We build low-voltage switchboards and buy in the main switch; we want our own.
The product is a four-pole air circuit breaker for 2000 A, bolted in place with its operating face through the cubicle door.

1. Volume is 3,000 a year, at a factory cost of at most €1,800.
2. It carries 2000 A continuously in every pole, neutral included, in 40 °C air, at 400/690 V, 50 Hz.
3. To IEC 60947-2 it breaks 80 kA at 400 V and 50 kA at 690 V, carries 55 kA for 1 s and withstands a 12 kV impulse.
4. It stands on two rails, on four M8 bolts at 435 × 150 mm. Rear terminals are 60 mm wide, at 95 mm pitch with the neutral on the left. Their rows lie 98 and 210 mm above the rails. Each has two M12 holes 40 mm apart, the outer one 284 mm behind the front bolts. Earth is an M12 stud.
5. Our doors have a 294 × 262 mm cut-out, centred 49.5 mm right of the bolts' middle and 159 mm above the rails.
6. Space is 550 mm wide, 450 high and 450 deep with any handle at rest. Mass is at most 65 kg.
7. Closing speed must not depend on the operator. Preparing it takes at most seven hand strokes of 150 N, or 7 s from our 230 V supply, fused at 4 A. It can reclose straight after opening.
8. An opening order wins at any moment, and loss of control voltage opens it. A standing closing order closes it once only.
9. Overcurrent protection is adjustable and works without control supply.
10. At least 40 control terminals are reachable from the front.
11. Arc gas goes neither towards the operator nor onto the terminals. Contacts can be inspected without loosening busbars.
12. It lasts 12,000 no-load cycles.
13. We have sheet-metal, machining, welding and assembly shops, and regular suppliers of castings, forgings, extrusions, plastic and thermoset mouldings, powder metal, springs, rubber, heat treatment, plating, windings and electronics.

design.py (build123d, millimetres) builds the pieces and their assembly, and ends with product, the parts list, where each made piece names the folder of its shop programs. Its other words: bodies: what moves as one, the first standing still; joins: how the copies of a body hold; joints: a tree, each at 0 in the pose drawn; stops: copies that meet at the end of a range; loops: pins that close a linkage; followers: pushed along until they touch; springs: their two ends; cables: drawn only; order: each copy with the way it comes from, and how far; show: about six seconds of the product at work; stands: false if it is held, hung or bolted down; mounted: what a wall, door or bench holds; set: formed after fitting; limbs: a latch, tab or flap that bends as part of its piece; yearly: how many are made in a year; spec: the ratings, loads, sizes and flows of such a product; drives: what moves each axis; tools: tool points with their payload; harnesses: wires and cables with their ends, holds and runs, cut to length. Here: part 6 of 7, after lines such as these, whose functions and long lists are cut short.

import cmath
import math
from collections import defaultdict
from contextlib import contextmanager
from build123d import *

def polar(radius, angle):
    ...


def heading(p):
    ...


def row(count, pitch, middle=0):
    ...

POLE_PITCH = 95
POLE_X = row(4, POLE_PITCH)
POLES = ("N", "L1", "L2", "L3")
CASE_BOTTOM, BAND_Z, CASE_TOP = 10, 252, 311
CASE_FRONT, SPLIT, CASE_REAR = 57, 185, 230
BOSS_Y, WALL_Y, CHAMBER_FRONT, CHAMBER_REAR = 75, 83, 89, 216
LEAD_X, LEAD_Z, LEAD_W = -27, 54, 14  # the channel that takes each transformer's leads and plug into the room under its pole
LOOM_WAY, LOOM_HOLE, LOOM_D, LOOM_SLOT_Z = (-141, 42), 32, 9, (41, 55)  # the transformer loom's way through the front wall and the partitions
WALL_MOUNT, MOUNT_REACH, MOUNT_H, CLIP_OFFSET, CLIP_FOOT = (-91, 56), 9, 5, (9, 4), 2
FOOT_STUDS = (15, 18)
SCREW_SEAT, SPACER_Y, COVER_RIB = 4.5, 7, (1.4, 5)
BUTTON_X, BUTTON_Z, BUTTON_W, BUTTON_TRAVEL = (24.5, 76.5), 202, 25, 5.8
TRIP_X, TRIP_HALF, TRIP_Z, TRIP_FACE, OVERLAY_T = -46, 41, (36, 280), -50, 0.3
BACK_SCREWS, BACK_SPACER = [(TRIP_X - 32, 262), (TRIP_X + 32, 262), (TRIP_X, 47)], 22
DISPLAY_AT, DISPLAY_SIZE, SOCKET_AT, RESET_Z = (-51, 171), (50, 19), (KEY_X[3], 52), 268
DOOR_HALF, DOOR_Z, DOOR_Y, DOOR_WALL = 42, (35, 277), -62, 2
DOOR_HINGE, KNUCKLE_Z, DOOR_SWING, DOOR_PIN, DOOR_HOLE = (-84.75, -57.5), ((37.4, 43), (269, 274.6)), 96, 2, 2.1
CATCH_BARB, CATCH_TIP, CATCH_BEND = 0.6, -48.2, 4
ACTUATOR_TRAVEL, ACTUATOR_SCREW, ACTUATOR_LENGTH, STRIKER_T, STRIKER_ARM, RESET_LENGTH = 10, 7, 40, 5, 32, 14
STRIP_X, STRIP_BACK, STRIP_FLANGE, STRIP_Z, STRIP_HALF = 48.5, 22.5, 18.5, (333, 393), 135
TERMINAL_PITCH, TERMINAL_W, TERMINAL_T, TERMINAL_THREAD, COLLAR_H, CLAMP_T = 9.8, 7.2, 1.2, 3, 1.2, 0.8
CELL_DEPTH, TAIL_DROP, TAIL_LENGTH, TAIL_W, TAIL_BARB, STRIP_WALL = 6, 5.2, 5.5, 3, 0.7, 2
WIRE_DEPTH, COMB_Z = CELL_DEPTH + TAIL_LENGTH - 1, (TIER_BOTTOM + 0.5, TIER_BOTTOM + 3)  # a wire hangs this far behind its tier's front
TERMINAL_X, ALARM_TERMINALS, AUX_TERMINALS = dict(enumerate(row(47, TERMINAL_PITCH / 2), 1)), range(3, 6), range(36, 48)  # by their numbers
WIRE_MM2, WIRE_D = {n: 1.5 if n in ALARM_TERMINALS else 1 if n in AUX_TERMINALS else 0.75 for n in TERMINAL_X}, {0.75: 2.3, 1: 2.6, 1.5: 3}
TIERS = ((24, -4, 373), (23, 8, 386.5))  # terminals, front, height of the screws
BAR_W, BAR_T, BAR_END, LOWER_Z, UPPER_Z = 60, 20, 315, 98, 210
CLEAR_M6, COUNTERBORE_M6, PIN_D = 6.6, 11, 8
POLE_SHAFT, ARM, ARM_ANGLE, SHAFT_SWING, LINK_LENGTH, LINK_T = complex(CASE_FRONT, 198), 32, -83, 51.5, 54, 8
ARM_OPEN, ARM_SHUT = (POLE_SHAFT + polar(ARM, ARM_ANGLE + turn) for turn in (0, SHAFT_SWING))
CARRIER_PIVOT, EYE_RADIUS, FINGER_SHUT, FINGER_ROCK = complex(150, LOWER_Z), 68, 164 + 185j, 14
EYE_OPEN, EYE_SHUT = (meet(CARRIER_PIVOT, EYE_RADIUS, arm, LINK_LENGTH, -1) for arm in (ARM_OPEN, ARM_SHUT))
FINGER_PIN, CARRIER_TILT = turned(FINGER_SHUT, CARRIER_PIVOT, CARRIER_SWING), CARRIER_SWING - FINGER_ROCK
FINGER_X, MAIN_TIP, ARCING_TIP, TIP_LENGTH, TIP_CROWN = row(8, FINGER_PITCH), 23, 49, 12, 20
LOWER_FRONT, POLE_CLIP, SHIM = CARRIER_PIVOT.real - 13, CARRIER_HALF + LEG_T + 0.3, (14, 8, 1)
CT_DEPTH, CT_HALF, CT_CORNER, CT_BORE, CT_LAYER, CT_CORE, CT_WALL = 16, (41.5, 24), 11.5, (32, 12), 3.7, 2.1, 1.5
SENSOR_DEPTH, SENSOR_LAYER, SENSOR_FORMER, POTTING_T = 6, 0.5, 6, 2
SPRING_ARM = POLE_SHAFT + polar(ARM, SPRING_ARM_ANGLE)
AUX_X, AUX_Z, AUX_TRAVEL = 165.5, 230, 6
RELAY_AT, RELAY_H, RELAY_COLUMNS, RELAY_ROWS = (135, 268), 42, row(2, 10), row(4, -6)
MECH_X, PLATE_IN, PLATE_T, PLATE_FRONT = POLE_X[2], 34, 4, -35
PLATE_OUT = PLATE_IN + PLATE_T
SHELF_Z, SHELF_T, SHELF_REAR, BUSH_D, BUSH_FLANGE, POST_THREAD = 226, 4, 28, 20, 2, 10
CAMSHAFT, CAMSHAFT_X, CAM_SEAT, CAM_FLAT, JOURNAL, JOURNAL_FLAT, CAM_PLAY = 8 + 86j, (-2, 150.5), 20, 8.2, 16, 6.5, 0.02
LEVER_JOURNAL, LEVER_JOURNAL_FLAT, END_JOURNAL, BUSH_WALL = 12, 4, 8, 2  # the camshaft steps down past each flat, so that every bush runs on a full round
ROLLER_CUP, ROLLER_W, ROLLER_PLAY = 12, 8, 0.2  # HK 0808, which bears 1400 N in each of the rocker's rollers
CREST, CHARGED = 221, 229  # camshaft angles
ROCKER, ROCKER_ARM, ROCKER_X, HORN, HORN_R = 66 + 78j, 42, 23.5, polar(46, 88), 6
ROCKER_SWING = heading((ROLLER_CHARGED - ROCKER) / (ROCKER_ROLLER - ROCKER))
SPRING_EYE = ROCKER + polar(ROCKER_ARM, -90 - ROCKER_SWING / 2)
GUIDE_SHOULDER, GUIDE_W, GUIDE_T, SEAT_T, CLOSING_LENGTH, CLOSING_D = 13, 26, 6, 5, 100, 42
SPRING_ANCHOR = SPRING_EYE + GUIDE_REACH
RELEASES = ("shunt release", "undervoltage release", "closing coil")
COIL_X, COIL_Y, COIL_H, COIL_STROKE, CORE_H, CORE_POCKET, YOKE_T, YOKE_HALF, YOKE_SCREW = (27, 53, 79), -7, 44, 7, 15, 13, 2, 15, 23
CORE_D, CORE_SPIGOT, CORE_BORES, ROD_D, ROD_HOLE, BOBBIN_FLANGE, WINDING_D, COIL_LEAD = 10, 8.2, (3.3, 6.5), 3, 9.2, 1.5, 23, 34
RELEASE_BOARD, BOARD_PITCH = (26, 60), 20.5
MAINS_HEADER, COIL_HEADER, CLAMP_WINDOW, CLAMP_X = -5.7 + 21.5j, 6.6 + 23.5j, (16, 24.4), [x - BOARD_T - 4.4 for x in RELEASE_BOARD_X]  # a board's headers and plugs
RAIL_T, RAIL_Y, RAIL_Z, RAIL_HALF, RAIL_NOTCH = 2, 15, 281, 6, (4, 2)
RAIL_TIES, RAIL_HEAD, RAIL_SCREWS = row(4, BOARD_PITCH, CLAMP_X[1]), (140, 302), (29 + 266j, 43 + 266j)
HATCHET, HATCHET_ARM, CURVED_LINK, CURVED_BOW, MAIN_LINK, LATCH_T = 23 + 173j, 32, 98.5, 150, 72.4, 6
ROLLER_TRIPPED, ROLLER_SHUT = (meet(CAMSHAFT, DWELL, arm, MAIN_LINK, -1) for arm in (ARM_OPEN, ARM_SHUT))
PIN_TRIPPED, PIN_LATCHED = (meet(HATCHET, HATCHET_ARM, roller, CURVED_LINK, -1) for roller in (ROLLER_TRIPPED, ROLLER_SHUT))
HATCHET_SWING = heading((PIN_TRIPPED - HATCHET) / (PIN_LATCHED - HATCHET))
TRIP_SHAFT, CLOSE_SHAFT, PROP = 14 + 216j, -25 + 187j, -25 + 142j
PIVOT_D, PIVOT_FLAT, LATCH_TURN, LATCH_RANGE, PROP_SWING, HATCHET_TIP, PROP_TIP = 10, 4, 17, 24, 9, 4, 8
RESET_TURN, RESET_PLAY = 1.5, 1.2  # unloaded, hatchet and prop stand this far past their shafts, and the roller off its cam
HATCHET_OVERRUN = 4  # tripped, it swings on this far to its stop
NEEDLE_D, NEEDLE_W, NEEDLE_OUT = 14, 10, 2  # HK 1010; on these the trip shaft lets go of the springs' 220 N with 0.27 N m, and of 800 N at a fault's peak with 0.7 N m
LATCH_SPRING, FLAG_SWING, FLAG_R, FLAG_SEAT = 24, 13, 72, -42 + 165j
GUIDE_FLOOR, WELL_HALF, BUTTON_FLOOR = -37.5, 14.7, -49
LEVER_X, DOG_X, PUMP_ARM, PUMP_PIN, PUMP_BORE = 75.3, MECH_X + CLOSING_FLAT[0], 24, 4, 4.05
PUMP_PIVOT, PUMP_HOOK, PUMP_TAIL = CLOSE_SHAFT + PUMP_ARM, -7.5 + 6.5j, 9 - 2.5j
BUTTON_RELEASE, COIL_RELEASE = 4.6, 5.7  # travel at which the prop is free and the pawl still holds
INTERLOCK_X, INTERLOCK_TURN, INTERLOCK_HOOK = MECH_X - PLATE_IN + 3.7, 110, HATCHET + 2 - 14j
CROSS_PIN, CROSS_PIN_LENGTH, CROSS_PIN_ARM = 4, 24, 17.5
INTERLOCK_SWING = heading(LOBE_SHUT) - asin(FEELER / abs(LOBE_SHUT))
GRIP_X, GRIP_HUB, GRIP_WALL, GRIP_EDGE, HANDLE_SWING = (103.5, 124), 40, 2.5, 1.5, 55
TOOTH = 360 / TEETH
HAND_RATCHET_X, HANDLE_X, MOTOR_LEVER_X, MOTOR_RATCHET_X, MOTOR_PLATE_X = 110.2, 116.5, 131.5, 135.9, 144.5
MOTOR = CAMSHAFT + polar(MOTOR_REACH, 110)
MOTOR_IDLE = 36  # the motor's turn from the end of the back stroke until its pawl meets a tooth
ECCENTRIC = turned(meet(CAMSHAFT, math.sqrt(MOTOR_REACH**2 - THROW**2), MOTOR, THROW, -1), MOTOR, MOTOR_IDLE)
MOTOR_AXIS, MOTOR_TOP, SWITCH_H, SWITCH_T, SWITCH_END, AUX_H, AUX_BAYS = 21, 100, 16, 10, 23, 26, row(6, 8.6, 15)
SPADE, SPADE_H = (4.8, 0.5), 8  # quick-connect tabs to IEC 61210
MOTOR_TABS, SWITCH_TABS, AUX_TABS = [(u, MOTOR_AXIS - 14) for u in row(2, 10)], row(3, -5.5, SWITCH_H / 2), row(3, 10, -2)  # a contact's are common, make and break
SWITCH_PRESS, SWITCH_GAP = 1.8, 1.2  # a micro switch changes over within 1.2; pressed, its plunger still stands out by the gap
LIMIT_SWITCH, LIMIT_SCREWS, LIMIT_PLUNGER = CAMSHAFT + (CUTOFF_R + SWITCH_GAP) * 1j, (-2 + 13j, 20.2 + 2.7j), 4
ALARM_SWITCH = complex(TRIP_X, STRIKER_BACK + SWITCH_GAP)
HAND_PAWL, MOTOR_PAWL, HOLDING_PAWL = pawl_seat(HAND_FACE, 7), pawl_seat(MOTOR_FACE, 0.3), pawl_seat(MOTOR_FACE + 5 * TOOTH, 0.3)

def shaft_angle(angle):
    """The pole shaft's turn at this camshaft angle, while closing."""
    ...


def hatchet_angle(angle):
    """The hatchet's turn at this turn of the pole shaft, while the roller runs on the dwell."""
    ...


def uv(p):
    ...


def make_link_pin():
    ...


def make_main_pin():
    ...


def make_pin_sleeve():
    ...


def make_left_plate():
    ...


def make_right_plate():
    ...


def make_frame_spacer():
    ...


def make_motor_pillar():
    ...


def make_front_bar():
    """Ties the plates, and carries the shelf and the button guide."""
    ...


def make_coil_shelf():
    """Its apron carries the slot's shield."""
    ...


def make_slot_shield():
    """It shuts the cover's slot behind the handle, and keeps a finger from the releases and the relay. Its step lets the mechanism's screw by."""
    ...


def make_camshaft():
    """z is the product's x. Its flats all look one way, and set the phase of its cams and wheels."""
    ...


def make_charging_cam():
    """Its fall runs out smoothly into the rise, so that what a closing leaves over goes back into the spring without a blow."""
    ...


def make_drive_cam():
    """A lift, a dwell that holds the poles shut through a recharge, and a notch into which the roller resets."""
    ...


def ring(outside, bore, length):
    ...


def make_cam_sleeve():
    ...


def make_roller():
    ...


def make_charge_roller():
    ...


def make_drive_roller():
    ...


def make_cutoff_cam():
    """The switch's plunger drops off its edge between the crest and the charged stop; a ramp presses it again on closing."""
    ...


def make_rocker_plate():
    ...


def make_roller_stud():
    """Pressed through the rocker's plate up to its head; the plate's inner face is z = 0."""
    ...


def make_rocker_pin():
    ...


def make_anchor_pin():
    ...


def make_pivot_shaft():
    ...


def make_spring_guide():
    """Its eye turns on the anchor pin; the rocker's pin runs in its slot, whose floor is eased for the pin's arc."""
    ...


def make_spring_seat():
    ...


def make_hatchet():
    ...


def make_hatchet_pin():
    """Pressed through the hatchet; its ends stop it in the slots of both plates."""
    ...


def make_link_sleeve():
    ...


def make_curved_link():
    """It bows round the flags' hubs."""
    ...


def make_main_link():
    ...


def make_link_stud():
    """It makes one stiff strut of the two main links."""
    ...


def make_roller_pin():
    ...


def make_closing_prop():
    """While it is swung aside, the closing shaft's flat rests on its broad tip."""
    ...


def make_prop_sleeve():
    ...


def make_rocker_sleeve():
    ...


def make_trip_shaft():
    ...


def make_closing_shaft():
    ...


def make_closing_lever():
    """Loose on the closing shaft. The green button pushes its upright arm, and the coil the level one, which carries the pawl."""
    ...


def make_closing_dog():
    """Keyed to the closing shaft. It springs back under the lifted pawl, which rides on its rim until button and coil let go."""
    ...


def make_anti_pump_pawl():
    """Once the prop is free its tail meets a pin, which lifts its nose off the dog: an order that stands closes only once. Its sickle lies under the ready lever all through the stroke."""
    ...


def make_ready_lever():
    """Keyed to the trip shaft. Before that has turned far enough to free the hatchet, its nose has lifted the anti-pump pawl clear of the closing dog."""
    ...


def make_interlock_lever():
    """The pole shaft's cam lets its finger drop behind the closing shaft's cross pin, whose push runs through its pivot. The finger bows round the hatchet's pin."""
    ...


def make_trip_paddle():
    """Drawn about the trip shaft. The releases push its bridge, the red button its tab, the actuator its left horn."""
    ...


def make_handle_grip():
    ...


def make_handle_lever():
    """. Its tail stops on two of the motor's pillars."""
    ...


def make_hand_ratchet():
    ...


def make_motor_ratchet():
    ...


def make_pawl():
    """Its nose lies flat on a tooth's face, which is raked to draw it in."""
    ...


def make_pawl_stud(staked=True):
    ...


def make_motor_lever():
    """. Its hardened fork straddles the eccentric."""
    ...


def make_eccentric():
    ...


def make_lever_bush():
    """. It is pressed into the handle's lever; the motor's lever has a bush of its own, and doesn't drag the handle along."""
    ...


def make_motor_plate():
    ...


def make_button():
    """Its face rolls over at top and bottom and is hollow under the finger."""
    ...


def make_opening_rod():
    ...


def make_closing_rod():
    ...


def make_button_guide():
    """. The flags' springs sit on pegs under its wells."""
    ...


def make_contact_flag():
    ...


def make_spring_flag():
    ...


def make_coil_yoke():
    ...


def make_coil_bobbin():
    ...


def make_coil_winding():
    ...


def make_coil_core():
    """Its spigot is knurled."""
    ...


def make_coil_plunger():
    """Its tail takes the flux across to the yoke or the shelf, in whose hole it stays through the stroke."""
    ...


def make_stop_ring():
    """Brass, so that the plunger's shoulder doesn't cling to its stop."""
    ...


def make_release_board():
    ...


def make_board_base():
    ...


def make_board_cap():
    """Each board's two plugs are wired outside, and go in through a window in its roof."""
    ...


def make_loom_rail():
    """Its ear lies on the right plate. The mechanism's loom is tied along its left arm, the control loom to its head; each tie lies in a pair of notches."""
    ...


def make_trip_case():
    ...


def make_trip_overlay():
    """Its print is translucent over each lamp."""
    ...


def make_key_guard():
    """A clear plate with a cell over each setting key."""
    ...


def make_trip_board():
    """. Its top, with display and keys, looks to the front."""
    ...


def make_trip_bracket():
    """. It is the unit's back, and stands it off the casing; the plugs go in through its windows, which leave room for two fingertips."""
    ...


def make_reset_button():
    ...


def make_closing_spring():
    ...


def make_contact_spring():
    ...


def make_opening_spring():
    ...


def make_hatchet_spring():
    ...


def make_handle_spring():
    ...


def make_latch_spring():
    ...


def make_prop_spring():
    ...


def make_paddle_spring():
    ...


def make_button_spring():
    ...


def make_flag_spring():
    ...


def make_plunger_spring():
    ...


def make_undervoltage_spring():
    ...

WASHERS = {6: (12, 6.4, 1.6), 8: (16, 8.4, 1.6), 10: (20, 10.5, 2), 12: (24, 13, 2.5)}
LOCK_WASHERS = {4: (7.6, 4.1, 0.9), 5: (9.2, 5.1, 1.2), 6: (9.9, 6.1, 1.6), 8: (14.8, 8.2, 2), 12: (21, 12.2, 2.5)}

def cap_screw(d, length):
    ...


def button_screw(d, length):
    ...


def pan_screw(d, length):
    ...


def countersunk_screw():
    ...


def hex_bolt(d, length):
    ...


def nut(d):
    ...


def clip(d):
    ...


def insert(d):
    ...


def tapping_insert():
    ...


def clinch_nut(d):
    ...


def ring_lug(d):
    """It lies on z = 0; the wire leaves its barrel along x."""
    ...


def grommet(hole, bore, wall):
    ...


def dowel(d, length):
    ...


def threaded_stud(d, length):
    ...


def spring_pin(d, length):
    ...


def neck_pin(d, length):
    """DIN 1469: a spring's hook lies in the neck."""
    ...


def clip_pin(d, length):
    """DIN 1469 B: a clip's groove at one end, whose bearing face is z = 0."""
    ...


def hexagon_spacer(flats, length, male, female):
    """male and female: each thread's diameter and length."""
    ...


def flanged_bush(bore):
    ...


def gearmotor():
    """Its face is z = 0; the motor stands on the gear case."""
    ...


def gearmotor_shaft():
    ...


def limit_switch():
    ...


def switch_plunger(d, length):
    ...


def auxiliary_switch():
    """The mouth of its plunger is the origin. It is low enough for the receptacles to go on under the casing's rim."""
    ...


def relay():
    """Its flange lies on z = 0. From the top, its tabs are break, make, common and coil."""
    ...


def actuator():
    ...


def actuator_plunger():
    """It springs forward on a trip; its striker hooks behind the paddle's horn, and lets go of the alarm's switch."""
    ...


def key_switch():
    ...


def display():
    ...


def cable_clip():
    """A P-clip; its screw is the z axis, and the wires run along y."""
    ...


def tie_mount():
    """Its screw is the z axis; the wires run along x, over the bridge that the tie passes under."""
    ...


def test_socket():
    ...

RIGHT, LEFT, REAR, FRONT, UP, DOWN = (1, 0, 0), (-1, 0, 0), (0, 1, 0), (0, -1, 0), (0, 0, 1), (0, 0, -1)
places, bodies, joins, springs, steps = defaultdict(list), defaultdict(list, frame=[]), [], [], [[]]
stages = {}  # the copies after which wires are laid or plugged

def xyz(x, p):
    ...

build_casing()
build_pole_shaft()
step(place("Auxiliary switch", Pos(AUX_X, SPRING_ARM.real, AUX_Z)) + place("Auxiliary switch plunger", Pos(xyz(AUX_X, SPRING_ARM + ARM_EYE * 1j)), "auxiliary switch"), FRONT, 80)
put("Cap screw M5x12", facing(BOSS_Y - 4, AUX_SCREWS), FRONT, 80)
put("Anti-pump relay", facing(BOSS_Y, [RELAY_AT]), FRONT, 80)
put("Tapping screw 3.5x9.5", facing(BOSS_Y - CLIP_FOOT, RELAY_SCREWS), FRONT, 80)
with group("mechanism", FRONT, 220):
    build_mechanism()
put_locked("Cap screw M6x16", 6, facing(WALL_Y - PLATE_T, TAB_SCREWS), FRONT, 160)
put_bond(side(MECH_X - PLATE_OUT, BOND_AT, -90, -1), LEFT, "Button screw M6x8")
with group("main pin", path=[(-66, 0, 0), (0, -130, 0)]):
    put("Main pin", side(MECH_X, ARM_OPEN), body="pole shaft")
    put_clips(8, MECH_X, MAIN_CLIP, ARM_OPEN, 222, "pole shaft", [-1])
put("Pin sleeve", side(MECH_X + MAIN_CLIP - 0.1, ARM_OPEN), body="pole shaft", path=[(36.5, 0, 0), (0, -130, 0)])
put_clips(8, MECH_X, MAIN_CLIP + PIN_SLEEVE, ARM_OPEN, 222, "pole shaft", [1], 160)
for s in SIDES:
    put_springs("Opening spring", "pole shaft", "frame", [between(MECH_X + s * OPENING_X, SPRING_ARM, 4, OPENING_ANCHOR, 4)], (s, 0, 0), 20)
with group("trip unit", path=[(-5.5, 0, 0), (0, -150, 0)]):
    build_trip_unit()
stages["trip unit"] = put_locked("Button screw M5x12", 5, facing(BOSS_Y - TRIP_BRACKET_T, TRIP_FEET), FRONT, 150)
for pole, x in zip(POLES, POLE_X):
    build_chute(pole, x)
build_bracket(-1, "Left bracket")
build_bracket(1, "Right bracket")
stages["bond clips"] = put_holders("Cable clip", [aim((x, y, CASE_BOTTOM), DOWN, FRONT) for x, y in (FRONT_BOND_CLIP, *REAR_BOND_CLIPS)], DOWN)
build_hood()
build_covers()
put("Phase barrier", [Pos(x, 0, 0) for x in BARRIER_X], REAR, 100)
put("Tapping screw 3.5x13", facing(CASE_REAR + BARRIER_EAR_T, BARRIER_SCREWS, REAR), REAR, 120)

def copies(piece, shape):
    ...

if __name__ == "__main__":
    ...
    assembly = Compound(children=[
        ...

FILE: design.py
        *copies("Link pin", make_link_pin()),  # Link pin
        *copies("Main pin", make_main_pin()),  # Main pin
        *copies("Pin sleeve", make_pin_sleeve()),  # Pin sleeve
        *copies("Left plate", make_left_plate()),  # Left plate
        *copies("Right plate", make_right_plate()),  # Right plate
        *copies("Frame spacer", make_frame_spacer()),  # Frame spacer
        *copies("Motor pillar", make_motor_pillar()),  # Motor pillar
        *copies("Front bar", make_front_bar()),  # Front bar
        *copies("Coil shelf", make_coil_shelf()),  # Coil shelf
        *copies("Slot shield", make_slot_shield()),  # Slot shield
        *copies("Camshaft", make_camshaft()),  # Camshaft
        *copies("Charging cam", make_charging_cam()),  # Charging cam
        *copies("Drive cam", make_drive_cam()),  # Drive cam
        *copies("Cam sleeve", make_cam_sleeve()),  # Cam sleeve
        *copies("Roller", make_roller()),  # Roller
        *copies("Charge roller", make_charge_roller()),  # Charge roller
        *copies("Drive roller", make_drive_roller()),  # Drive roller
        *copies("Cutoff cam", make_cutoff_cam()),  # Cutoff cam
        *copies("Rocker plate", make_rocker_plate()),  # Rocker plate
        *copies("Roller stud", make_roller_stud()),  # Roller stud
        *copies("Rocker pin", make_rocker_pin()),  # Rocker pin
        *copies("Anchor pin", make_anchor_pin()),  # Anchor pin
        *copies("Pivot shaft", make_pivot_shaft()),  # Pivot shaft
        *copies("Rocker sleeve", make_rocker_sleeve()),  # Rocker sleeve
        *copies("Spring guide", make_spring_guide()),  # Spring guide
        *copies("Spring seat", make_spring_seat()),  # Spring seat
        *copies("Hatchet", make_hatchet()),  # Hatchet
        *copies("Hatchet pin", make_hatchet_pin()),  # Hatchet pin
        *copies("Link sleeve", make_link_sleeve()),  # Link sleeve
        *copies("Curved link", make_curved_link()),  # Curved link
        *copies("Main link", make_main_link()),  # Main link
        *copies("Link stud", make_link_stud()),  # Link stud
        *copies("Roller pin", make_roller_pin()),  # Roller pin
        *copies("Closing prop", make_closing_prop()),  # Closing prop
        *copies("Prop sleeve", make_prop_sleeve()),  # Prop sleeve
        *copies("Trip shaft", make_trip_shaft()),  # Trip shaft
        *copies("Closing shaft", make_closing_shaft()),  # Closing shaft
        *copies("Closing lever", make_closing_lever()),  # Closing lever
        *copies("Closing dog", make_closing_dog()),  # Closing dog
        *copies("Anti-pump pawl", make_anti_pump_pawl()),  # Anti-pump pawl
        *copies("Ready lever", make_ready_lever()),  # Ready lever
        *copies("Interlock lever", make_interlock_lever()),  # Interlock lever
        *copies("Trip paddle", make_trip_paddle()),  # Trip paddle
        *copies("Handle grip", make_handle_grip()),  # Handle grip
        *copies("Handle lever", make_handle_lever()),  # Handle lever
        *copies("Hand ratchet", make_hand_ratchet()),  # Hand ratchet
        *copies("Motor ratchet", make_motor_ratchet()),  # Motor ratchet
        *copies("Pawl", make_pawl()),  # Pawl
        *copies("Pawl stud", make_pawl_stud()),  # Pawl stud
        *copies("Motor lever", make_motor_lever()),  # Motor lever
        *copies("Eccentric", make_eccentric()),  # Eccentric
        *copies("Lever bush", make_lever_bush()),  # Lever bush
        *copies("Motor plate", make_motor_plate()),  # Motor plate
        *copies("Opening button", make_button()),  # Opening button
        *copies("Closing button", make_button()),  # Closing button
        *copies("Opening rod", make_opening_rod()),  # Opening rod
        *copies("Closing rod", make_closing_rod()),  # Closing rod
        *copies("Button guide", make_button_guide()),  # Button guide
        *copies("Contact flag", make_contact_flag()),  # Contact flag
        *copies("Spring flag", make_spring_flag()),  # Spring flag
        *copies("Coil yoke", make_coil_yoke()),  # Coil yoke
        *copies("Coil bobbin", make_coil_bobbin()),  # Coil bobbin
        *copies("Coil winding", make_coil_winding()),  # Coil winding
        *copies("Coil core", make_coil_core()),  # Coil core
        *copies("Coil plunger", make_coil_plunger()),  # Coil plunger
        *copies("Stop ring", make_stop_ring()),  # Stop ring
        *copies("Release board", make_release_board()),  # Release board
        *copies("Board base", make_board_base()),  # Board base
        *copies("Board cap", make_board_cap()),  # Board cap
        *copies("Trip case", make_trip_case()),  # Trip case
        *copies("Trip overlay", make_trip_overlay()),  # Trip overlay
        *copies("Key guard", make_key_guard()),  # Key guard
        *copies("Trip board", make_trip_board()),  # Trip board
        *copies("Trip bracket", make_trip_bracket()),  # Trip bracket
        *copies("Reset button", make_reset_button()),  # Reset button
        *copies("Closing spring", make_closing_spring()),  # Closing spring
        *copies("Contact spring", make_contact_spring()),  # Contact spring
        *copies("Opening spring", make_opening_spring()),  # Opening spring
        *copies("Hatchet spring", make_hatchet_spring()),  # Hatchet spring
        *copies("Handle spring", make_handle_spring()),  # Handle spring
        *copies("Latch spring", make_latch_spring()),  # Latch spring
        *copies("Prop spring", make_prop_spring()),  # Prop spring
        *copies("Paddle spring", make_paddle_spring()),  # Paddle spring
        *copies("Button spring", make_button_spring()),  # Button spring
        *copies("Flag spring", make_flag_spring()),  # Flag spring
        *copies("Plunger spring", make_plunger_spring()),  # Plunger spring
        *copies("Undervoltage spring", make_undervoltage_spring()),  # Undervoltage spring
        *copies("Loom rail", make_loom_rail()),  # Loom rail
        *copies("Cap screw M4x8", cap_screw(4, 8)),  # Cap screw M4x8
        *copies("Cap screw M4x12", cap_screw(4, 12)),  # Cap screw M4x12
        *copies("Cap screw M5x12", cap_screw(5, 12)),  # Cap screw M5x12
        *copies("Cap screw M5x20", cap_screw(5, 20)),  # Cap screw M5x20
        *copies("Cap screw M6x16", cap_screw(6, 16)),  # Cap screw M6x16
        *copies("Cap screw M6x20", cap_screw(6, 20)),  # Cap screw M6x20
        *copies("Cap screw M6x50", cap_screw(6, 50)),  # Cap screw M6x50
        *copies("Button screw M4x8", button_screw(4, 8)),  # Button screw M4x8
        *copies("Button screw M5x12", button_screw(5, 12)),  # Button screw M5x12
        *copies("Button screw M6x8", button_screw(6, 8)),  # Button screw M6x8
        *copies("Button screw M6x10", button_screw(6, 10)),  # Button screw M6x10
        *copies("Button screw M6x12", button_screw(6, 12)),  # Button screw M6x12
        *copies("Button screw M8x30", button_screw(8, 30)),  # Button screw M8x30
        *copies("Pan screw M3x6", pan_screw(3, 6)),  # Pan screw M3x6
        *copies("Pan screw M3x8", pan_screw(3, 8)),  # Pan screw M3x8
        *copies("Pan screw M3x14", pan_screw(3, 14)),  # Pan screw M3x14
        *copies("Pan screw M5x12", pan_screw(5, 12)),  # Pan screw M5x12
        *copies("Pan screw M6x12", pan_screw(6, 12)),  # Pan screw M6x12
        *copies("Terminal screw", pan_screw(3, 6)),  # Terminal screw
        *copies("Tapping screw 2.9x8", pan_screw(2.9, 8)),  # Tapping screw 2.9x8
        *copies("Tapping screw 2.9x13", pan_screw(2.9, 13)),  # Tapping screw 2.9x13
        *copies("Tapping screw 3.5x9.5", pan_screw(3.5, 9.5)),  # Tapping screw 3.5x9.5
        *copies("Tapping screw 3.5x13", pan_screw(3.5, 13)),  # Tapping screw 3.5x13
        *copies("Brass screw", pan_screw(2.9, 9.5)),  # Brass screw
        *copies("Countersunk screw", countersunk_screw()),  # Countersunk screw
        *copies("Stud M8x15", threaded_stud(8, FOOT_STUDS[0])),  # Stud M8x15
        *copies("Stud M8x18", threaded_stud(8, FOOT_STUDS[1])),  # Stud M8x18
        *copies("Bolt M8x14", hex_bolt(8, 14)),  # Bolt M8x14
        *copies("Bolt M8x18", hex_bolt(8, 18)),  # Bolt M8x18
        *copies("Bolt M12x25", hex_bolt(12, 25)),  # Bolt M12x25
        *copies("Bolt M12x45", hex_bolt(12, 45)),  # Bolt M12x45
        *copies("Lock washer M4", ring(*LOCK_WASHERS[4])),  # Lock washer M4
        *copies("Lock washer M5", ring(*LOCK_WASHERS[5])),  # Lock washer M5
        *copies("Lock washer M6", ring(*LOCK_WASHERS[6])),  # Lock washer M6
        *copies("Nut M8", nut(8)),  # Nut M8
        *copies("Washer M8", ring(*WASHERS[8])),  # Washer M8
        *copies("Lock washer M8", ring(*LOCK_WASHERS[8])),  # Lock washer M8
        *copies("Nut M12", nut(12)),  # Nut M12
        *copies("Washer M12", ring(*WASHERS[12])),  # Washer M12
        *copies("Lock washer M12", ring(*LOCK_WASHERS[12])),  # Lock washer M12
        *copies("Washer M6", ring(*WASHERS[6])),  # Washer M6
        *copies("Washer M10", ring(*WASHERS[10])),  # Washer M10
        *copies("Washer M6 large", ring(16, 6.4, 1.6)),  # Washer M6 large
        *copies("Shim 8", ring(*SHIM)),  # Shim 8
        *copies("Clip 3.2", clip(4)),  # Clip 3.2
        *copies("Clip 6", clip(8)),  # Clip 6
        *copies("Clip 8", clip(10)),  # Clip 8
        *copies("Clip 12", clip(JOURNAL)),  # Clip 12
        *copies("Insert M5", insert(5)),  # Insert M5
        *copies("Insert M6", insert(6)),  # Insert M6
        *copies("Insert M8", insert(8)),  # Insert M8
        *copies("Tapping insert M6", tapping_insert()),  # Tapping insert M6
        *copies("Clinch nut M3", clinch_nut(3)),  # Clinch nut M3
        *copies("Clinch nut M6", clinch_nut(6)),  # Clinch nut M6
        *copies("Spring pin 2x8", spring_pin(DOOR_PIN, 8)),  # Spring pin 2x8
        *copies("Spring pin 4x24", spring_pin(CROSS_PIN, CROSS_PIN_LENGTH)),  # Spring pin 4x24
        *copies("Spring pin 4x40", spring_pin(CROSS_PIN, 40)),  # Spring pin 4x40
        *copies("Dowel 3x35", dowel(3, 35)),  # Dowel 3x35
        *copies("Dowel 3x70", dowel(3, 70)),  # Dowel 3x70
        *copies("Dowel 4x10", dowel(4, 10)),  # Dowel 4x10
        *copies("Dowel 4x18", dowel(4, 18)),  # Dowel 4x18
        *copies("Dowel 8x16", dowel(8, 16)),  # Dowel 8x16
        *copies("Neck pin 3x8", neck_pin(3, 8)),  # Neck pin 3x8
        *copies("Neck pin 3x10", neck_pin(3, 10)),  # Neck pin 3x10
        *copies("Neck pin 3x12", neck_pin(3, 12)),  # Neck pin 3x12
        *copies("Neck pin 3x50", neck_pin(3, 50)),  # Neck pin 3x50
        *copies("Neck pin 5x20", neck_pin(5, 20)),  # Neck pin 5x20
        *copies("Neck pin 5x26", neck_pin(5, 26)),  # Neck pin 5x26
        *copies("Neck pin 5x35", neck_pin(5, 35)),  # Neck pin 5x35
        *copies("Neck pin 8x20", neck_pin(8, 20)),  # Neck pin 8x20
        *copies("Neck pin 8x35", neck_pin(8, 35)),  # Neck pin 8x35
        *copies("Clip pin 4x16", clip_pin(PUMP_PIN, 16)),  # Clip pin 4x16
        *copies("Ring lug M6", ring_lug(6)),  # Ring lug M6
        *copies("Ring lug M8", ring_lug(8)),  # Ring lug M8
        *copies("Ring lug M12", ring_lug(12)),  # Ring lug M12
        *copies("Grommet 8", grommet(8, 5, YOKE_T)),  # Grommet 8
        *copies("Grommet 32", grommet(LOOM_HOLE, LOOM_D, CHAMBER_FRONT - WALL_Y)),  # Grommet 32
        *copies("Tie mount", tie_mount()),  # Tie mount
        *copies("Cable clip", cable_clip()),  # Cable clip
        *copies("Cover spacer", hexagon_spacer(8, CASE_FRONT - SPACER_Y, (5, 8), (5, 12))),  # Cover spacer
        *copies("Case spacer", hexagon_spacer(5.5, BACK_SPACER, (2.9, 7), (3, 7))),  # Case spacer
        *copies("Flanged bush", flanged_bush(JOURNAL)),  # Flanged bush
        *copies("Flanged bush 12", flanged_bush(LEVER_JOURNAL)),  # Flanged bush 12
        *copies("Flanged bush 8", flanged_bush(END_JOURNAL)),  # Flanged bush 8
        *copies("Needle bearing", ring(NEEDLE_D, PIVOT_D, NEEDLE_W)),  # Needle bearing
        *copies("Roller bearing", ring(ROLLER_CUP, PIN_D, ROLLER_W)),  # Roller bearing
        *copies("Gearmotor", gearmotor()),  # Gearmotor
        *copies("Gearmotor shaft", gearmotor_shaft()),  # Gearmotor shaft
        *copies("Limit switch", limit_switch()),  # Limit switch
        *copies("Limit switch plunger", switch_plunger(LIMIT_PLUNGER, 8)),  # Limit switch plunger
        *copies("Auxiliary switch", auxiliary_switch()),  # Auxiliary switch
        *copies("Auxiliary switch plunger", switch_plunger(8, 28)),  # Auxiliary switch plunger
        *copies("Anti-pump relay", relay()),  # Anti-pump relay
        *copies("Trip actuator", actuator()),  # Trip actuator
        *copies("Trip actuator plunger", actuator_plunger()),  # Trip actuator plunger
        *copies("Display", display()),  # Display
        *copies("Key", key_switch()),  # Key
        *copies("Test socket", test_socket()),  # Test socket
    ])


# ---- What moves ----

def hinge(name, on, x, p, **more):
    return {"name": name, "type": "hinge", "on": on, "moves": name, "at": xyz(x, p), "axis": RIGHT, **more}


def slide(name, at, axis, travel, **more):
    return {"name": name, "type": "slide", "on": "frame", "moves": name, "at": at, "axis": axis, "range": [0, travel], **more}


def follows(joint, toward, *touching):
    return {"joint": joint, "between": touching, "toward": toward}


PAWL_RANGE = [-16, 8]
joints = [
    hinge("camshaft", "frame", MECH_X, CAMSHAFT, after={"closing button": BUTTON_RELEASE}, holds_by=["Pawl-3", "Motor ratchet-1"]),
    hinge("handle", "frame", HANDLE_X + 2, CAMSHAFT, range=[0, HANDLE_SWING]),
    hinge("hand pawl", "handle", HANDLE_X - 3, HAND_PAWL[0], range=PAWL_RANGE),
    hinge("motor", "frame", MOTOR_PLATE_X, MOTOR),
    hinge("motor lever", "frame", MOTOR_LEVER_X + 2, CAMSHAFT),
    hinge("motor pawl", "motor lever", MOTOR_RATCHET_X + 3, MOTOR_PAWL[0], range=PAWL_RANGE),
    hinge("holding pawl", "frame", MOTOR_PLATE_X - 3, HOLDING_PAWL[0], range=PAWL_RANGE),
    hinge("rocker", "frame", MECH_X, ROCKER, range=[0, ROCKER_SWING + 0.5]),
    hinge("spring guide", "frame", MECH_X, SPRING_ANCHOR, range=[0, 0.7]),
    slide("spring seat", xyz(MECH_X, SPRING_EYE + 6 + SEAT_T / 2), REAR, 22, on="spring guide"),
    hinge("closing prop", "frame", MECH_X, PROP, range=[-PROP_SWING - RESET_TURN, 0]),
    hinge("closing shaft", "frame", MECH_X, CLOSE_SHAFT, range=[-LATCH_RANGE, 0]),
    hinge("closing lever", "frame", LEVER_X + LATCH_T / 2, CLOSE_SHAFT, range=[-LATCH_RANGE, 0]),
    hinge("anti-pump pawl", "closing lever", DOG_X + PLATE_T / 2, PUMP_PIVOT, range=[0, LATCH_RANGE]),
    hinge("trip shaft", "frame", MECH_X, TRIP_SHAFT, range=[0, LATCH_RANGE]),
    hinge("hatchet", "frame", MECH_X, HATCHET, range=[-HATCHET_SWING - RESET_TURN, HATCHET_OVERRUN], after={"camshaft": CHARGED, "opening button": BUTTON_TRAVEL, "pole shaft": 0}),
    hinge("curved link", "hatchet", MECH_X, PIN_TRIPPED),
    hinge("pole shaft", "frame", MECH_X, POLE_SHAFT, range=[0, SHAFT_SWING], after={"hatchet": 0}),
    hinge("main link", "pole shaft", MECH_X, ARM_OPEN),
    *(joint for pole, x in zip(POLES, POLE_X) for joint in (
        hinge(f"link {pole}", "pole shaft", x, ARM_OPEN),
        hinge(f"carrier {pole}", "frame", x, CARRIER_PIVOT),
        hinge(f"fingers {pole}", f"carrier {pole}", x, FINGER_PIN, range=[0, FINGER_ROCK + 1]))),
    *(slide(f"{kind} button", (x, GUIDE_FLOOR, BUTTON_Z), REAR, BUTTON_TRAVEL) for kind, x in zip(("opening", "closing"), BUTTON_X)),
    *(slide(name, (x, COIL_Y, SHELF_Z + 28), DOWN, COIL_STROKE) for name, x in zip(RELEASES, COIL_X)),
    slide("trip actuator", (TRIP_X, 0, RESET_Z), FRONT, ACTUATOR_TRAVEL),

    slide("limit switch", xyz(MECH_X - PLATE_OUT - SWITCH_T / 2, LIMIT_SWITCH), DOWN, SWITCH_PRESS),
    slide("alarm switch", (*uv(ALARM_SWITCH), TRIP_Z[1] - SWITCH_T / 2), FRONT, SWITCH_PRESS),
    slide("auxiliary switch", (AUX_X, SPRING_ARM.real, AUX_Z), DOWN, AUX_TRAVEL),
    hinge("contact flag", "frame", BUTTON_X[0], HATCHET, range=[-FLAG_SWING - 1, 0]),
    hinge("spring flag", "frame", BUTTON_X[1], HATCHET, range=[-FLAG_SWING - 1, 0]),
    hinge("interlock", "frame", INTERLOCK_X, HATCHET, range=[0, INTERLOCK_SWING + 0.5]),
    {"name": "door", "type": "hinge", "on": "frame", "moves": "door", "at": (*DOOR_HINGE, DOOR_Z[0]), "axis": DOWN, "range": [0, DOOR_SWING],
     "after": {"door catch": CATCH_BEND}, "holds_by": ["Door-1", "Front cover-1"]},
]
loops = [
    {"between": ["curved link", "main link"], "at": xyz(MECH_X, ROLLER_TRIPPED), "axis": RIGHT},
    *({"between": [f"link {pole}", f"carrier {pole}"], "at": xyz(x, EYE_OPEN), "axis": RIGHT} for pole, x in zip(POLES, POLE_X)),
    {"between": ["motor lever", "motor"], "type": "slot", "at": xyz(MOTOR_LEVER_X + 2, ECCENTRIC), "axis": RIGHT, "along": xyz(0, polar(1, heading(ECCENTRIC - CAMSHAFT)))},
]
followers = [
    follows("hand pawl", 1, "Pawl-1", "Hand ratchet-1"),
    follows("motor pawl", 1, "Pawl-2", "Motor ratchet-1"),
    follows("holding pawl", 1, "Pawl-3", "Motor ratchet-1"),
    follows("rocker", -1, "Charge roller-1", "Charging cam-1"),
    follows("spring guide", 1, "Spring guide-1", "Rocker pin-1"),
    follows("spring seat", -1, "Spring seat-2", "Rocker pin-1"),
    follows("closing prop", 1, "Closing prop-1", "Roller-1"),
    follows("closing lever", 1, "Closing lever-1", "Closing rod-1", "Dowel 3x70-1"),
    follows("trip shaft", -1, "Trip paddle-1", "Opening rod-1", "Dowel 3x35-1", "Coil plunger-2", "Trip actuator plunger-1"),
    follows("anti-pump pawl", -1, "Anti-pump pawl-1", "Dowel 4x10-1", "Ready lever-1"),  # once lifted, it rides on the dog's rim until the order ends
    follows("closing shaft", 1, "Closing dog-1", "Anti-pump pawl-1"),
    *(follows(f"fingers {pole}", -1, f"Contact tip-{i * len(FINGER_X)}", f"Fixed contact-{i}", f"Arcing contact-{i}") for i, pole in enumerate(POLES, 1)),
    follows("contact flag", 1, "Contact flag-1", "Flag cam-2"),
    follows("interlock", 1, "Interlock lever-1", "Flag cam-1", "Spring pin 4x24-5"),
    follows("spring flag", 1, "Spring flag-1", "Rocker plate-2"),
    follows("limit switch", 1, "Limit switch plunger-1", "Cutoff cam-1"),
    follows("alarm switch", 1, "Limit switch plunger-2", "Trip actuator plunger-1"),
    follows("auxiliary switch", 1, "Auxiliary switch plunger-1", "Pole arm-11"),
]


def move(seconds, *values, steady=False):
    return {"move": dict(values), "seconds": seconds, "steady": steady}


def closing(turns):
    return [move(0.035, ("camshaft", 360 * turns + a), ("hatchet", -HATCHET_SWING), ("pole shaft", min(shaft_angle(a) + 0.3, SHAFT_SWING)), steady=True) for a in range(240, 361, 10)]


opening = [move(0.04, ("hatchet", hatchet_angle(SHAFT_SWING * k / 8)), ("pole shaft", SHAFT_SWING * k / 8), steady=True) for k in range(7, -1, -1)]
relatch = move(0.15, ("hatchet", -HATCHET_SWING - RESET_TURN), ("pole shaft", 0))
show = [
    *(m for k in range(1, 6) for m in (move(0.2, ("handle", 3 * TOOTH + 6.5), ("camshaft", 3 * TOOTH * k)), move(0.15, ("handle", 0)))),
    move(0.05, ("camshaft", CHARGED), ("undervoltage release", COIL_STROKE)), relatch,
    move(0.15, ("closing button", BUTTON_TRAVEL)), move(0.15, ("closing button", 0)), move(0.05, ("undervoltage release", 0)),
    move(0.2, ("closing button", BUTTON_RELEASE)), *closing(0), move(0.05, ("closing button", BUTTON_TRAVEL)),
    move(0.1, ("motor", 160 - MOTOR_IDLE), ("camshaft", 360 + TOOTH), steady=True),
    move(0.7, ("motor", 360 * (CHARGED // TOOTH)), ("camshaft", 360 + CHARGED), steady=True),
    move(0.2, ("opening button", BUTTON_TRAVEL)), *opening, relatch, move(0.15, ("opening button", 0)), move(0.15, ("closing button", 0)),
    move(0.05, ("closing coil", COIL_RELEASE)), *closing(1), move(0.05, ("closing coil", COIL_STROKE)), move(0.1, ("closing coil", 0)),
    move(0.05, ("trip actuator", ACTUATOR_TRAVEL), ("shunt release", COIL_STROKE)), *opening,
    move(0.05, ("shunt release", 0), ("door catch", CATCH_BEND)), move(0.4, ("door", 85)), move(0.1, ("trip actuator", 0)), move(0.4, ("door", 0)), move(0.05, ("door catch", 0)),
]


# ---- Wiring ----

# Main circuit: the switchboard's busbars, 690 V 2000 A, to upper bar, fixed contact, fingers, copper ropes and lower bar of each pole.
# Control supply: the switchboard's fused 230 V 50 Hz circuit, 4 A, to the terminal strip.
# Each release is fed through its board: 420 VA for 0.1 s to pull in, then 4 W to hold.
#   1, 2    trip board, 5 VA
#   3-5     alarm: the changeover contact that the trip actuator holds pressed until it fires, 250 V 10 A
#   27, 28  undervoltage release; its board lets go under 50% of the voltage and pulls in from 85%
#   29, 30  shunt release, through a make contact of the auxiliary switch, which cuts it off as the breaker opens
#   31, 32  closing coil, through the relay's break contact. Another make contact pulls the relay in as the breaker closes, and it
#           holds itself while the order stands: the coil is cut off, and a breaker that trips doesn't close again
#   34      limit switch, whose make contact feeds the motor, 85 VA, back to 35; let go, its break contact signals "charged" on 33
#   36-47   the auxiliary switch's other four contacts, 400 V 6 A; 6-26 are spare, for options
# The control wires are H05V2-K and H07V2-K, for 90 C, with a numbered sleeve at each end. Receptacles are fully insulated, screw plugs take ferrules, and ties are heat-stabilised.
# Transformers, mechanism and trip unit are wired on the bench, and each parts from the rest at plugs.
# Three looms are soldered to the strip on the bench, and plugged in before the covers go on.
# For the hood to be lifted, the strip is unscrewed and tips forward on its looms. No wire crosses a joint.
# Own supply: four current transformers, 2000 A to 0.4 A, feed the trip board, which measures with four air-cored coils and fires the actuator with 24 V.
# Earth: bonds of 10 mm2 to IEC 61439-1 run from the left bracket's M12 stud to the mechanism and to the right bracket, and from that to the hood.
# The paint is masked under each lug.

LIVE, NEUTRAL, SWITCHED = "0.75 mm2 red", "0.75 mm2 blue", "0.75 mm2 black"
CONTACT = ("COMMON", "MAKE", "BREAK")  # a changeover contact's tabs
CODING = ("coding tab in pole 1", "coding tab in pole 2", "coding tabs in both poles")  # of the releases' plugs
FUSE_AMPS, ALARM_AMPS, AUX_AMPS, MOTOR_AMPS, HOLD_AMPS, BOARD_AMPS, CT_AMPS, SENSOR_AMPS = 4, 10, 6, 0.4, 0.2, 0.03, 0.4, 0.001
MECHANISM_PLUG, CT_PLUG = (101, 10, 305), (4, 212, 55)  # where the inline pairs meet; a transformer's from the middle of its pole
MECHANISM_NETS = ("UNDERVOLTAGE_L", "SHUNT_N", "CHARGED", "SHUNT_L", "CLOSING_L", "UNDERVOLTAGE_N", "CHARGE", None, "MOTOR_L", "CLOSING_N")  # by the plug's pins
BOND_Z = CASE_BOTTOM - CLIP_OFFSET[1]


def spot_of(copy):
    piece, number = copy.rsplit("-", 1)
    return places[piece][int(number) - 1]


def point_of(copy, *local):
    return tuple((spot_of(copy) * Pos(*local)).position)


def way_of(copy, local):
    return tuple(Vector(point_of(copy, *local)) - spot_of(copy).position)


def receptacles(copy, tips, out, across, **more):
    """On the tabs of a bought unit; tips, by the pins' names, and the two ways are in its own frame."""
    pins = {name: point_of(copy, *tip) for name, tip in tips.items()}
    middle = tuple(sum(along) / len(pins) for along in zip(*pins.values()))
    return {"on": copy, "by": "spade 4.8", "at": middle, "out": way_of(copy, out), "row": way_of(copy, across), "pins": pins, **more}


def on_limit_switch():
    return receptacles("Limit switch-1", {name: (SWITCH_END + SPADE_H - 1, v, SWITCH_T / 2) for name, v in zip(CONTACT, SWITCH_TABS)}, RIGHT, UP)


def on_alarm_switch():
    """Flags, whose wires leave at the tabs' upper edges."""
    edges = {name: (SWITCH_END + SPADE_H - 2, v, (SWITCH_T - SPADE[0]) / 2) for name, v in zip(CONTACT, SWITCH_TABS)}
    return receptacles("Limit switch-2", edges, DOWN, RIGHT, by="flag 4.8", after=stages["strip"])


def on_auxiliary_switch(bay, count=3):
    tips = {name: (x, AUX_BAYS[bay], AUX_H + SPADE_H - 1) for name, x in zip(CONTACT, AUX_TABS[:count])}
    return receptacles("Auxiliary switch-1", tips, UP, RIGHT, after=stages["strip"])


def on_relay(column, k):
    """Its receptacle is for 0.75 to 1.5 mm2, and takes the two wires of a daisy chain."""
    return receptacles("Anti-pump relay-1", {"1": (RELAY_COLUMNS[column], RELAY_ROWS[k], RELAY_H)}, UP, RIGHT, after=stages["strip"])


def on_board(board, ref, **more):
    return {"board": board, "ref": ref, **more}


def leads(copy, at, out, **more):
    return {"on": copy, "by": "lead", "at": at, "out": out, "row": UP if out[0] else RIGHT, "pitch": 1.4, **more}


def mechanism_plug(out, mate, **more):
    return {"by": "Mini-Fit 2x5", "at": MECHANISM_PLUG, "out": out, "row": RIGHT, "mates": f"{mate}.plug", **more}


def plug_pin(net):
    return f"plug.{MECHANISM_NETS.index(net) + 1}"


def clipped(number, after):
    copy = f"Cable clip-{number}"
    return {"by": copy, "at": point_of(copy, CLIP_OFFSET[0], 0, CLIP_OFFSET[1]), "along": way_of(copy, REAR), "after": after}


def tied(number, d, **more):
    copy = f"Tie mount-{number}"
    return {"tie": copy, "at": point_of(copy, MOUNT_REACH, 0, MOUNT_H + d / 2), "along": way_of(copy, RIGHT), **more}


def tied_to_rail(x, z, along, **more):
    return {"tie": "Loom rail-1", "at": (x, RAIL_Y - 4.2, z), "along": along, **more}


def breakout(at, along):
    return {"at": at, "along": along}


def covered(cover, *via):
    return {"via": list(via), "cover": cover}


def strip_loom(name, drops, ends, holds, runs, wires):
    """drops: by a terminal's number, the way of its wire from the comb on. Each is soldered to its terminal's tail, and pressed into the comb under it."""
    for n, drop in drops.items():
        upper = 1 - n % 2
        _, front, z = TIERS[upper]
        x, y, tail, comb = STRIP_X + TERMINAL_X[n], front + WIRE_DEPTH, z - TAIL_DROP - TERMINAL_T / 2, sum(COMB_Z) / 2
        ends[f"t{n}"] = {"on": f"Terminal-{(n + 1) // 2 + upper * TIERS[0][0]}", "by": "solder", "at": (x, y, tail), "out": DOWN}
        holds[f"comb {n}"] = {"by": "Terminal strip-1", "at": (x, y, comb), "along": DOWN}
        runs.append([f"t{n}", round(tail - comb - 0.9, 1), f"comb {n}", *drop])
    return {"name": name, "after": stages["strip on the bench"], "ends": ends, "holds": holds, "runs": runs, "wires": wires}


def contact_wires(name, first, amps):
    return [[f"{name.upper()}_{tab}", f"t{n}.1", f"{name}.{tab}", f"{WIRE_MM2[n]} mm2 black", amps] for n, tab in enumerate(CONTACT, first)]


def transformer_plug(x, out, mate, **more):
    return {"by": "Micro-Fit 2x2", "at": (x + CT_PLUG[0], *CT_PLUG[1:]), "out": out, "row": UP, "mates": mate, **more}


def transformer_nets(pole):
    """By the pins of its plug: net, size, colour and current."""
    return ((f"CT_{pole}_A", 0.5, "red", CT_AMPS), (f"CT_{pole}_B", 0.5, "black", CT_AMPS), ("HALF", 0.25, "white", SENSOR_AMPS), (f"SENSOR_{pole}", 0.25, "violet", SENSOR_AMPS))


def transformer_leads(k, pole, x):
    """Both windings' leads are potted in, and end in one plug."""
    bottom, seam = LOWER_Z - CT_HALF[1], CASE_REAR - POTTING_T - SENSOR_DEPTH
    pins = {str(pin): at for pin, at in enumerate(((u, y, bottom) for y in row(2, 2, seam) for u in row(2, 2, x + LEAD_X)), 1)}
    return {"name": f"Transformer {pole} leads", "after": f"@Sensor winding {pole}",
            "ends": {"windings": leads(f"CT winding-{k}", (x + LEAD_X, seam, bottom), DOWN, pins=pins),
                     "plug": transformer_plug(x, LEFT, f"Transformer loom.{pole}", after=stages["transformers"])},
            "runs": [covered("sleeve", "windings", 40, "plug")],
            "wires": [[net, f"windings.{pin}", f"plug.{pin}", f"{mm2} mm2 PTFE {colour}", amps] for pin, (net, mm2, colour, amps) in enumerate(transformer_nets(pole), 1)]}


def transformer_loom():
    """It is tied into the open rear casing. Each branch reaches its own pole only, and lies in a loop: its plug is drawn out with the transformer."""
    plugged = stages["trip unit"]
    ends = {"feed": on_board("Trip board-1", "J3", after=plugged), "measure": on_board("Trip board-1", "J4", after=plugged)}
    holds = {"grommet": {"by": "Grommet 32-1", "at": (LOOM_WAY[0], (WALL_Y + CHAMBER_FRONT) / 2, LOOM_WAY[1]), "along": FRONT, "after": stages["casing"]},
             "wall tie": tied(5, LOOM_D, after=stages["casing"])}
    runs = [covered("sleeve", "tie N", 142, "grommet", 72, "wall tie"), covered("sleeve", "wall tie", 120, "feed"), covered("sleeve", "wall tie", 130, "measure")]
    runs += [covered("sleeve", f"tie {left}", POLE_PITCH + 4, (x, CT_PLUG[1], sum(LOOM_SLOT_Z) / 2), f"tie {right}") for left, right, x in zip(POLES, POLES[1:], row(3, POLE_PITCH))]
    pairs = []
    for i, (pole, x, d) in enumerate(zip(POLES, POLE_X, (LOOM_D, 8, 7, 5))):
        ends[pole], holds[f"tie {pole}"] = transformer_plug(x, RIGHT, f"Transformer {pole} leads.plug"), tied(i + 1, d)
        runs.append([pole, 80, (x + 30, CT_PLUG[1] - 4, 42), f"tie {pole}"])
        cores = [[net, str(pin + 1), str(8 - 2 * i - pin % 2), colour, amps] for pin, (net, _, colour, amps) in enumerate(transformer_nets(pole))]
        pairs += [{"kind": "2x0.5 PTFE twisted pair", "d": 2.6, "from": pole, "to": "feed", "cores": cores[:2]},
                  {"kind": "2x0.25 PTFE twisted pair", "d": 2.1, "from": pole, "to": "measure", "cores": cores[2:]}]
    return {"name": "Transformer loom", "after": stages["transformers"], "ends": ends, "holds": holds, "runs": runs, "cables": pairs}


def coil_leads(k, release, x):
    """The winding's own leads are threaded through the yoke's grommet, get their plug, and rise behind the rail to the board."""
    return {"name": f"{release.capitalize()} leads", "after": f"@{release} yoke",
            "ends": {"coil": leads(f"Coil winding-{k}", (x, COIL_Y + WINDING_D / 2, SHELF_Z + SHELF_T + COIL_LEAD), REAR),
                     "board": on_board(f"Release board-{k}", "J2", after=stages["board cap"], fitted_in_place=True, keyed=CODING[k - 1])},
            "runs": [covered("sleeve", "coil", 76, ((x + CLAMP_X[k - 1]) / 2, RAIL_Y + RAIL_T + 2, RAIL_Z), "board")],
            "wires": [[net, f"coil.{pin}", f"board.{pin}", "0.5 mm2 PTFE white", HOLD_AMPS] for pin, net in enumerate(("COIL_A", "COIL_B"), 1)]}


def mechanism_loom():
    """One plug serves the three releases' boards and the limit switch."""
    ends = {"plug": mechanism_plug(DOWN, "Control loom"), "limit": on_limit_switch()}
    holds = {"front clip": clipped(1, stages["plate clips"]), "rear clip": clipped(2, stages["plate clips"]),
             **{f"tie {k}": tied_to_rail(x, RAIL_Z, LEFT) for k, x in enumerate(RAIL_TIES)}}
    runs = [["plug", 29, "tie 3", BOARD_PITCH, "tie 2", BOARD_PITCH, "tie 1"],
            covered("sleeve", "tie 1", BOARD_PITCH, "tie 0", 109, (2, -2, 278), (4, -31, 247), "front clip", 112, (5, -22, 165), "rear clip"), ["rear clip", 54, "limit"]]
    wires = [[net, plug_pin(net), f"limit.{tab}", kind, amps]
             for tab, (net, kind, amps) in zip(CONTACT, (("CHARGE", LIVE, FUSE_AMPS), ("MOTOR_L", SWITCHED, MOTOR_AMPS), ("CHARGED", SWITCHED, FUSE_AMPS)))]
    for k, (release, x) in enumerate(zip(RELEASES, RAIL_TIES[1:]), 1):
        net, board = release.split()[0].upper(), f"board {k}"
        ends[board] = on_board(f"Release board-{k}", "J1", keyed=CODING[k - 1])
        runs.append([f"tie {k}", 74, (x - 12, RAIL_Y - 3, 305), board])
        wires += [[f"{net}_N>N", plug_pin(f"{net}_N"), f"{board}.1", NEUTRAL, HOLD_AMPS], [f"{net}_L>L", plug_pin(f"{net}_L"), f"{board}.2", LIVE, HOLD_AMPS]]
    return {"name": "Mechanism loom", "after": stages["rail"], "ends": ends, "holds": holds, "runs": runs, "wires": wires}


def actuator_leads():
    return {"name": "Actuator leads", "after": stages["trip back"],
            "ends": {"actuator": leads("Trip actuator-1", point_of("Trip actuator-1", -11, 7, -1), LEFT), "board": on_board("Trip board-1", "J5")},
            "holds": {"tie": tied(7, 3)},
            "runs": [covered("sleeve", "actuator", 52, "tie", 50, "board")],
            "wires": [[net, f"actuator.{pin}", f"board.{pin}", f"0.5 mm2 PTFE {colour}", HOLD_AMPS] for pin, net, colour in ((1, "V_TRIP", "red"), (2, "COIL", "black"))]}


def trip_loom():
    plugged = stages["strip"]
    return strip_loom(
        "Trip loom", {n: [length, "gather"] for n, length in enumerate((33, 30, 31, 30, 33), 1)},
        ends={"supply": on_board("Trip board-1", "J1", after=plugged), "alarm": on_alarm_switch()},
        holds={"gather": breakout((-55, 15, 329), DOWN), "tie": tied(6, 5, after=plugged)},
        runs=[covered("sleeve", "gather", 92, (-76, 10, 288), "tie"), ["tie", 55, (-66, 3, 234), "supply"], covered("sleeve", "gather", 70, "alarm")],
        wires=[["L", "t1.1", "supply.1", LIVE, BOARD_AMPS], ["N", "t2.1", "supply.2", NEUTRAL, BOARD_AMPS], *contact_wires("alarm", ALARM_TERMINALS[0], ALARM_AMPS)])


def control_loom():
    """From the strip to the mechanism's plug, the motor, the relay, and the auxiliary switch's first two contacts."""
    plugged = stages["strip"]
    motor_tips = {str(k): (u, MOTOR_TOP + SPADE_H - 1, w) for k, (u, w) in enumerate(MOTOR_TABS, 1)}
    return strip_loom(
        "Control loom", {27: [65, "plug"], 28: [60, "plug"], 29: [54, "plug"], 33: [45, "plug"], 34: [45, "plug"], 30: [59, "gather"], 31: [56, "gather"], 32: [50, "gather"], 35: [38, "gather"]},
        ends={"plug": mechanism_plug(UP, "Mechanism loom", after=plugged), "motor": receptacles("Gearmotor-1", motor_tips, REAR, RIGHT, after=plugged),
              "pump": on_auxiliary_switch(0, 2), "shunt": on_auxiliary_switch(1, 2),
              "break": on_relay(1, 0), "make": on_relay(1, 1), "common": on_relay(1, 2), "A1": on_relay(0, 3), "A2": on_relay(1, 3)},
        holds={"gather": breakout((124, 14, 330), (2, 0, -1)), "tie": tied_to_rail(*RAIL_HEAD, DOWN, after=plugged)},
        runs=[["plug", 34, "gather", 35, "tie", 46, "common", 54, "pump", 46, "make", 32, "A1"], ["tie", 32, "break"], ["tie", 56, "A2"], ["tie", 42, "shunt"], ["tie", 62, "motor"]],
        wires=[*([net, f"t{n}.1", plug_pin(net), kind, amps] for n, net, kind, amps in (
                   (27, "UNDERVOLTAGE_L", LIVE, HOLD_AMPS), (28, "UNDERVOLTAGE_N", NEUTRAL, HOLD_AMPS), (29, "SHUNT_N", NEUTRAL, HOLD_AMPS),
                   (33, "CHARGED", SWITCHED, FUSE_AMPS), (34, "CHARGE", LIVE, FUSE_AMPS))),
               ["SHUNT_ORDER", "t30.1", "shunt.COMMON", LIVE, HOLD_AMPS], ["SHUNT_L", "shunt.MAKE", plug_pin("SHUNT_L"), SWITCHED, HOLD_AMPS],
               ["CLOSING_ORDER", "t31.1", "common.1", LIVE, HOLD_AMPS], ["CLOSING_L", "break.1", plug_pin("CLOSING_L"), SWITCHED, HOLD_AMPS],
               ["CLOSING_N", "t32.1", "A2.1", NEUTRAL, HOLD_AMPS], ["CLOSING_N", "A2.1", plug_pin("CLOSING_N"), NEUTRAL, HOLD_AMPS],
               ["CLOSING_ORDER", "common.1", "pump.COMMON", LIVE, BOARD_AMPS], ["PUMP", "pump.MAKE", "make.1", SWITCHED, BOARD_AMPS], ["PUMP", "make.1", "A1.1", SWITCHED, BOARD_AMPS],
               ["MOTOR_L", plug_pin("MOTOR_L"), "motor.1", SWITCHED, MOTOR_AMPS], ["MOTOR_N", "t35.1", "motor.2", NEUTRAL, MOTOR_AMPS]])
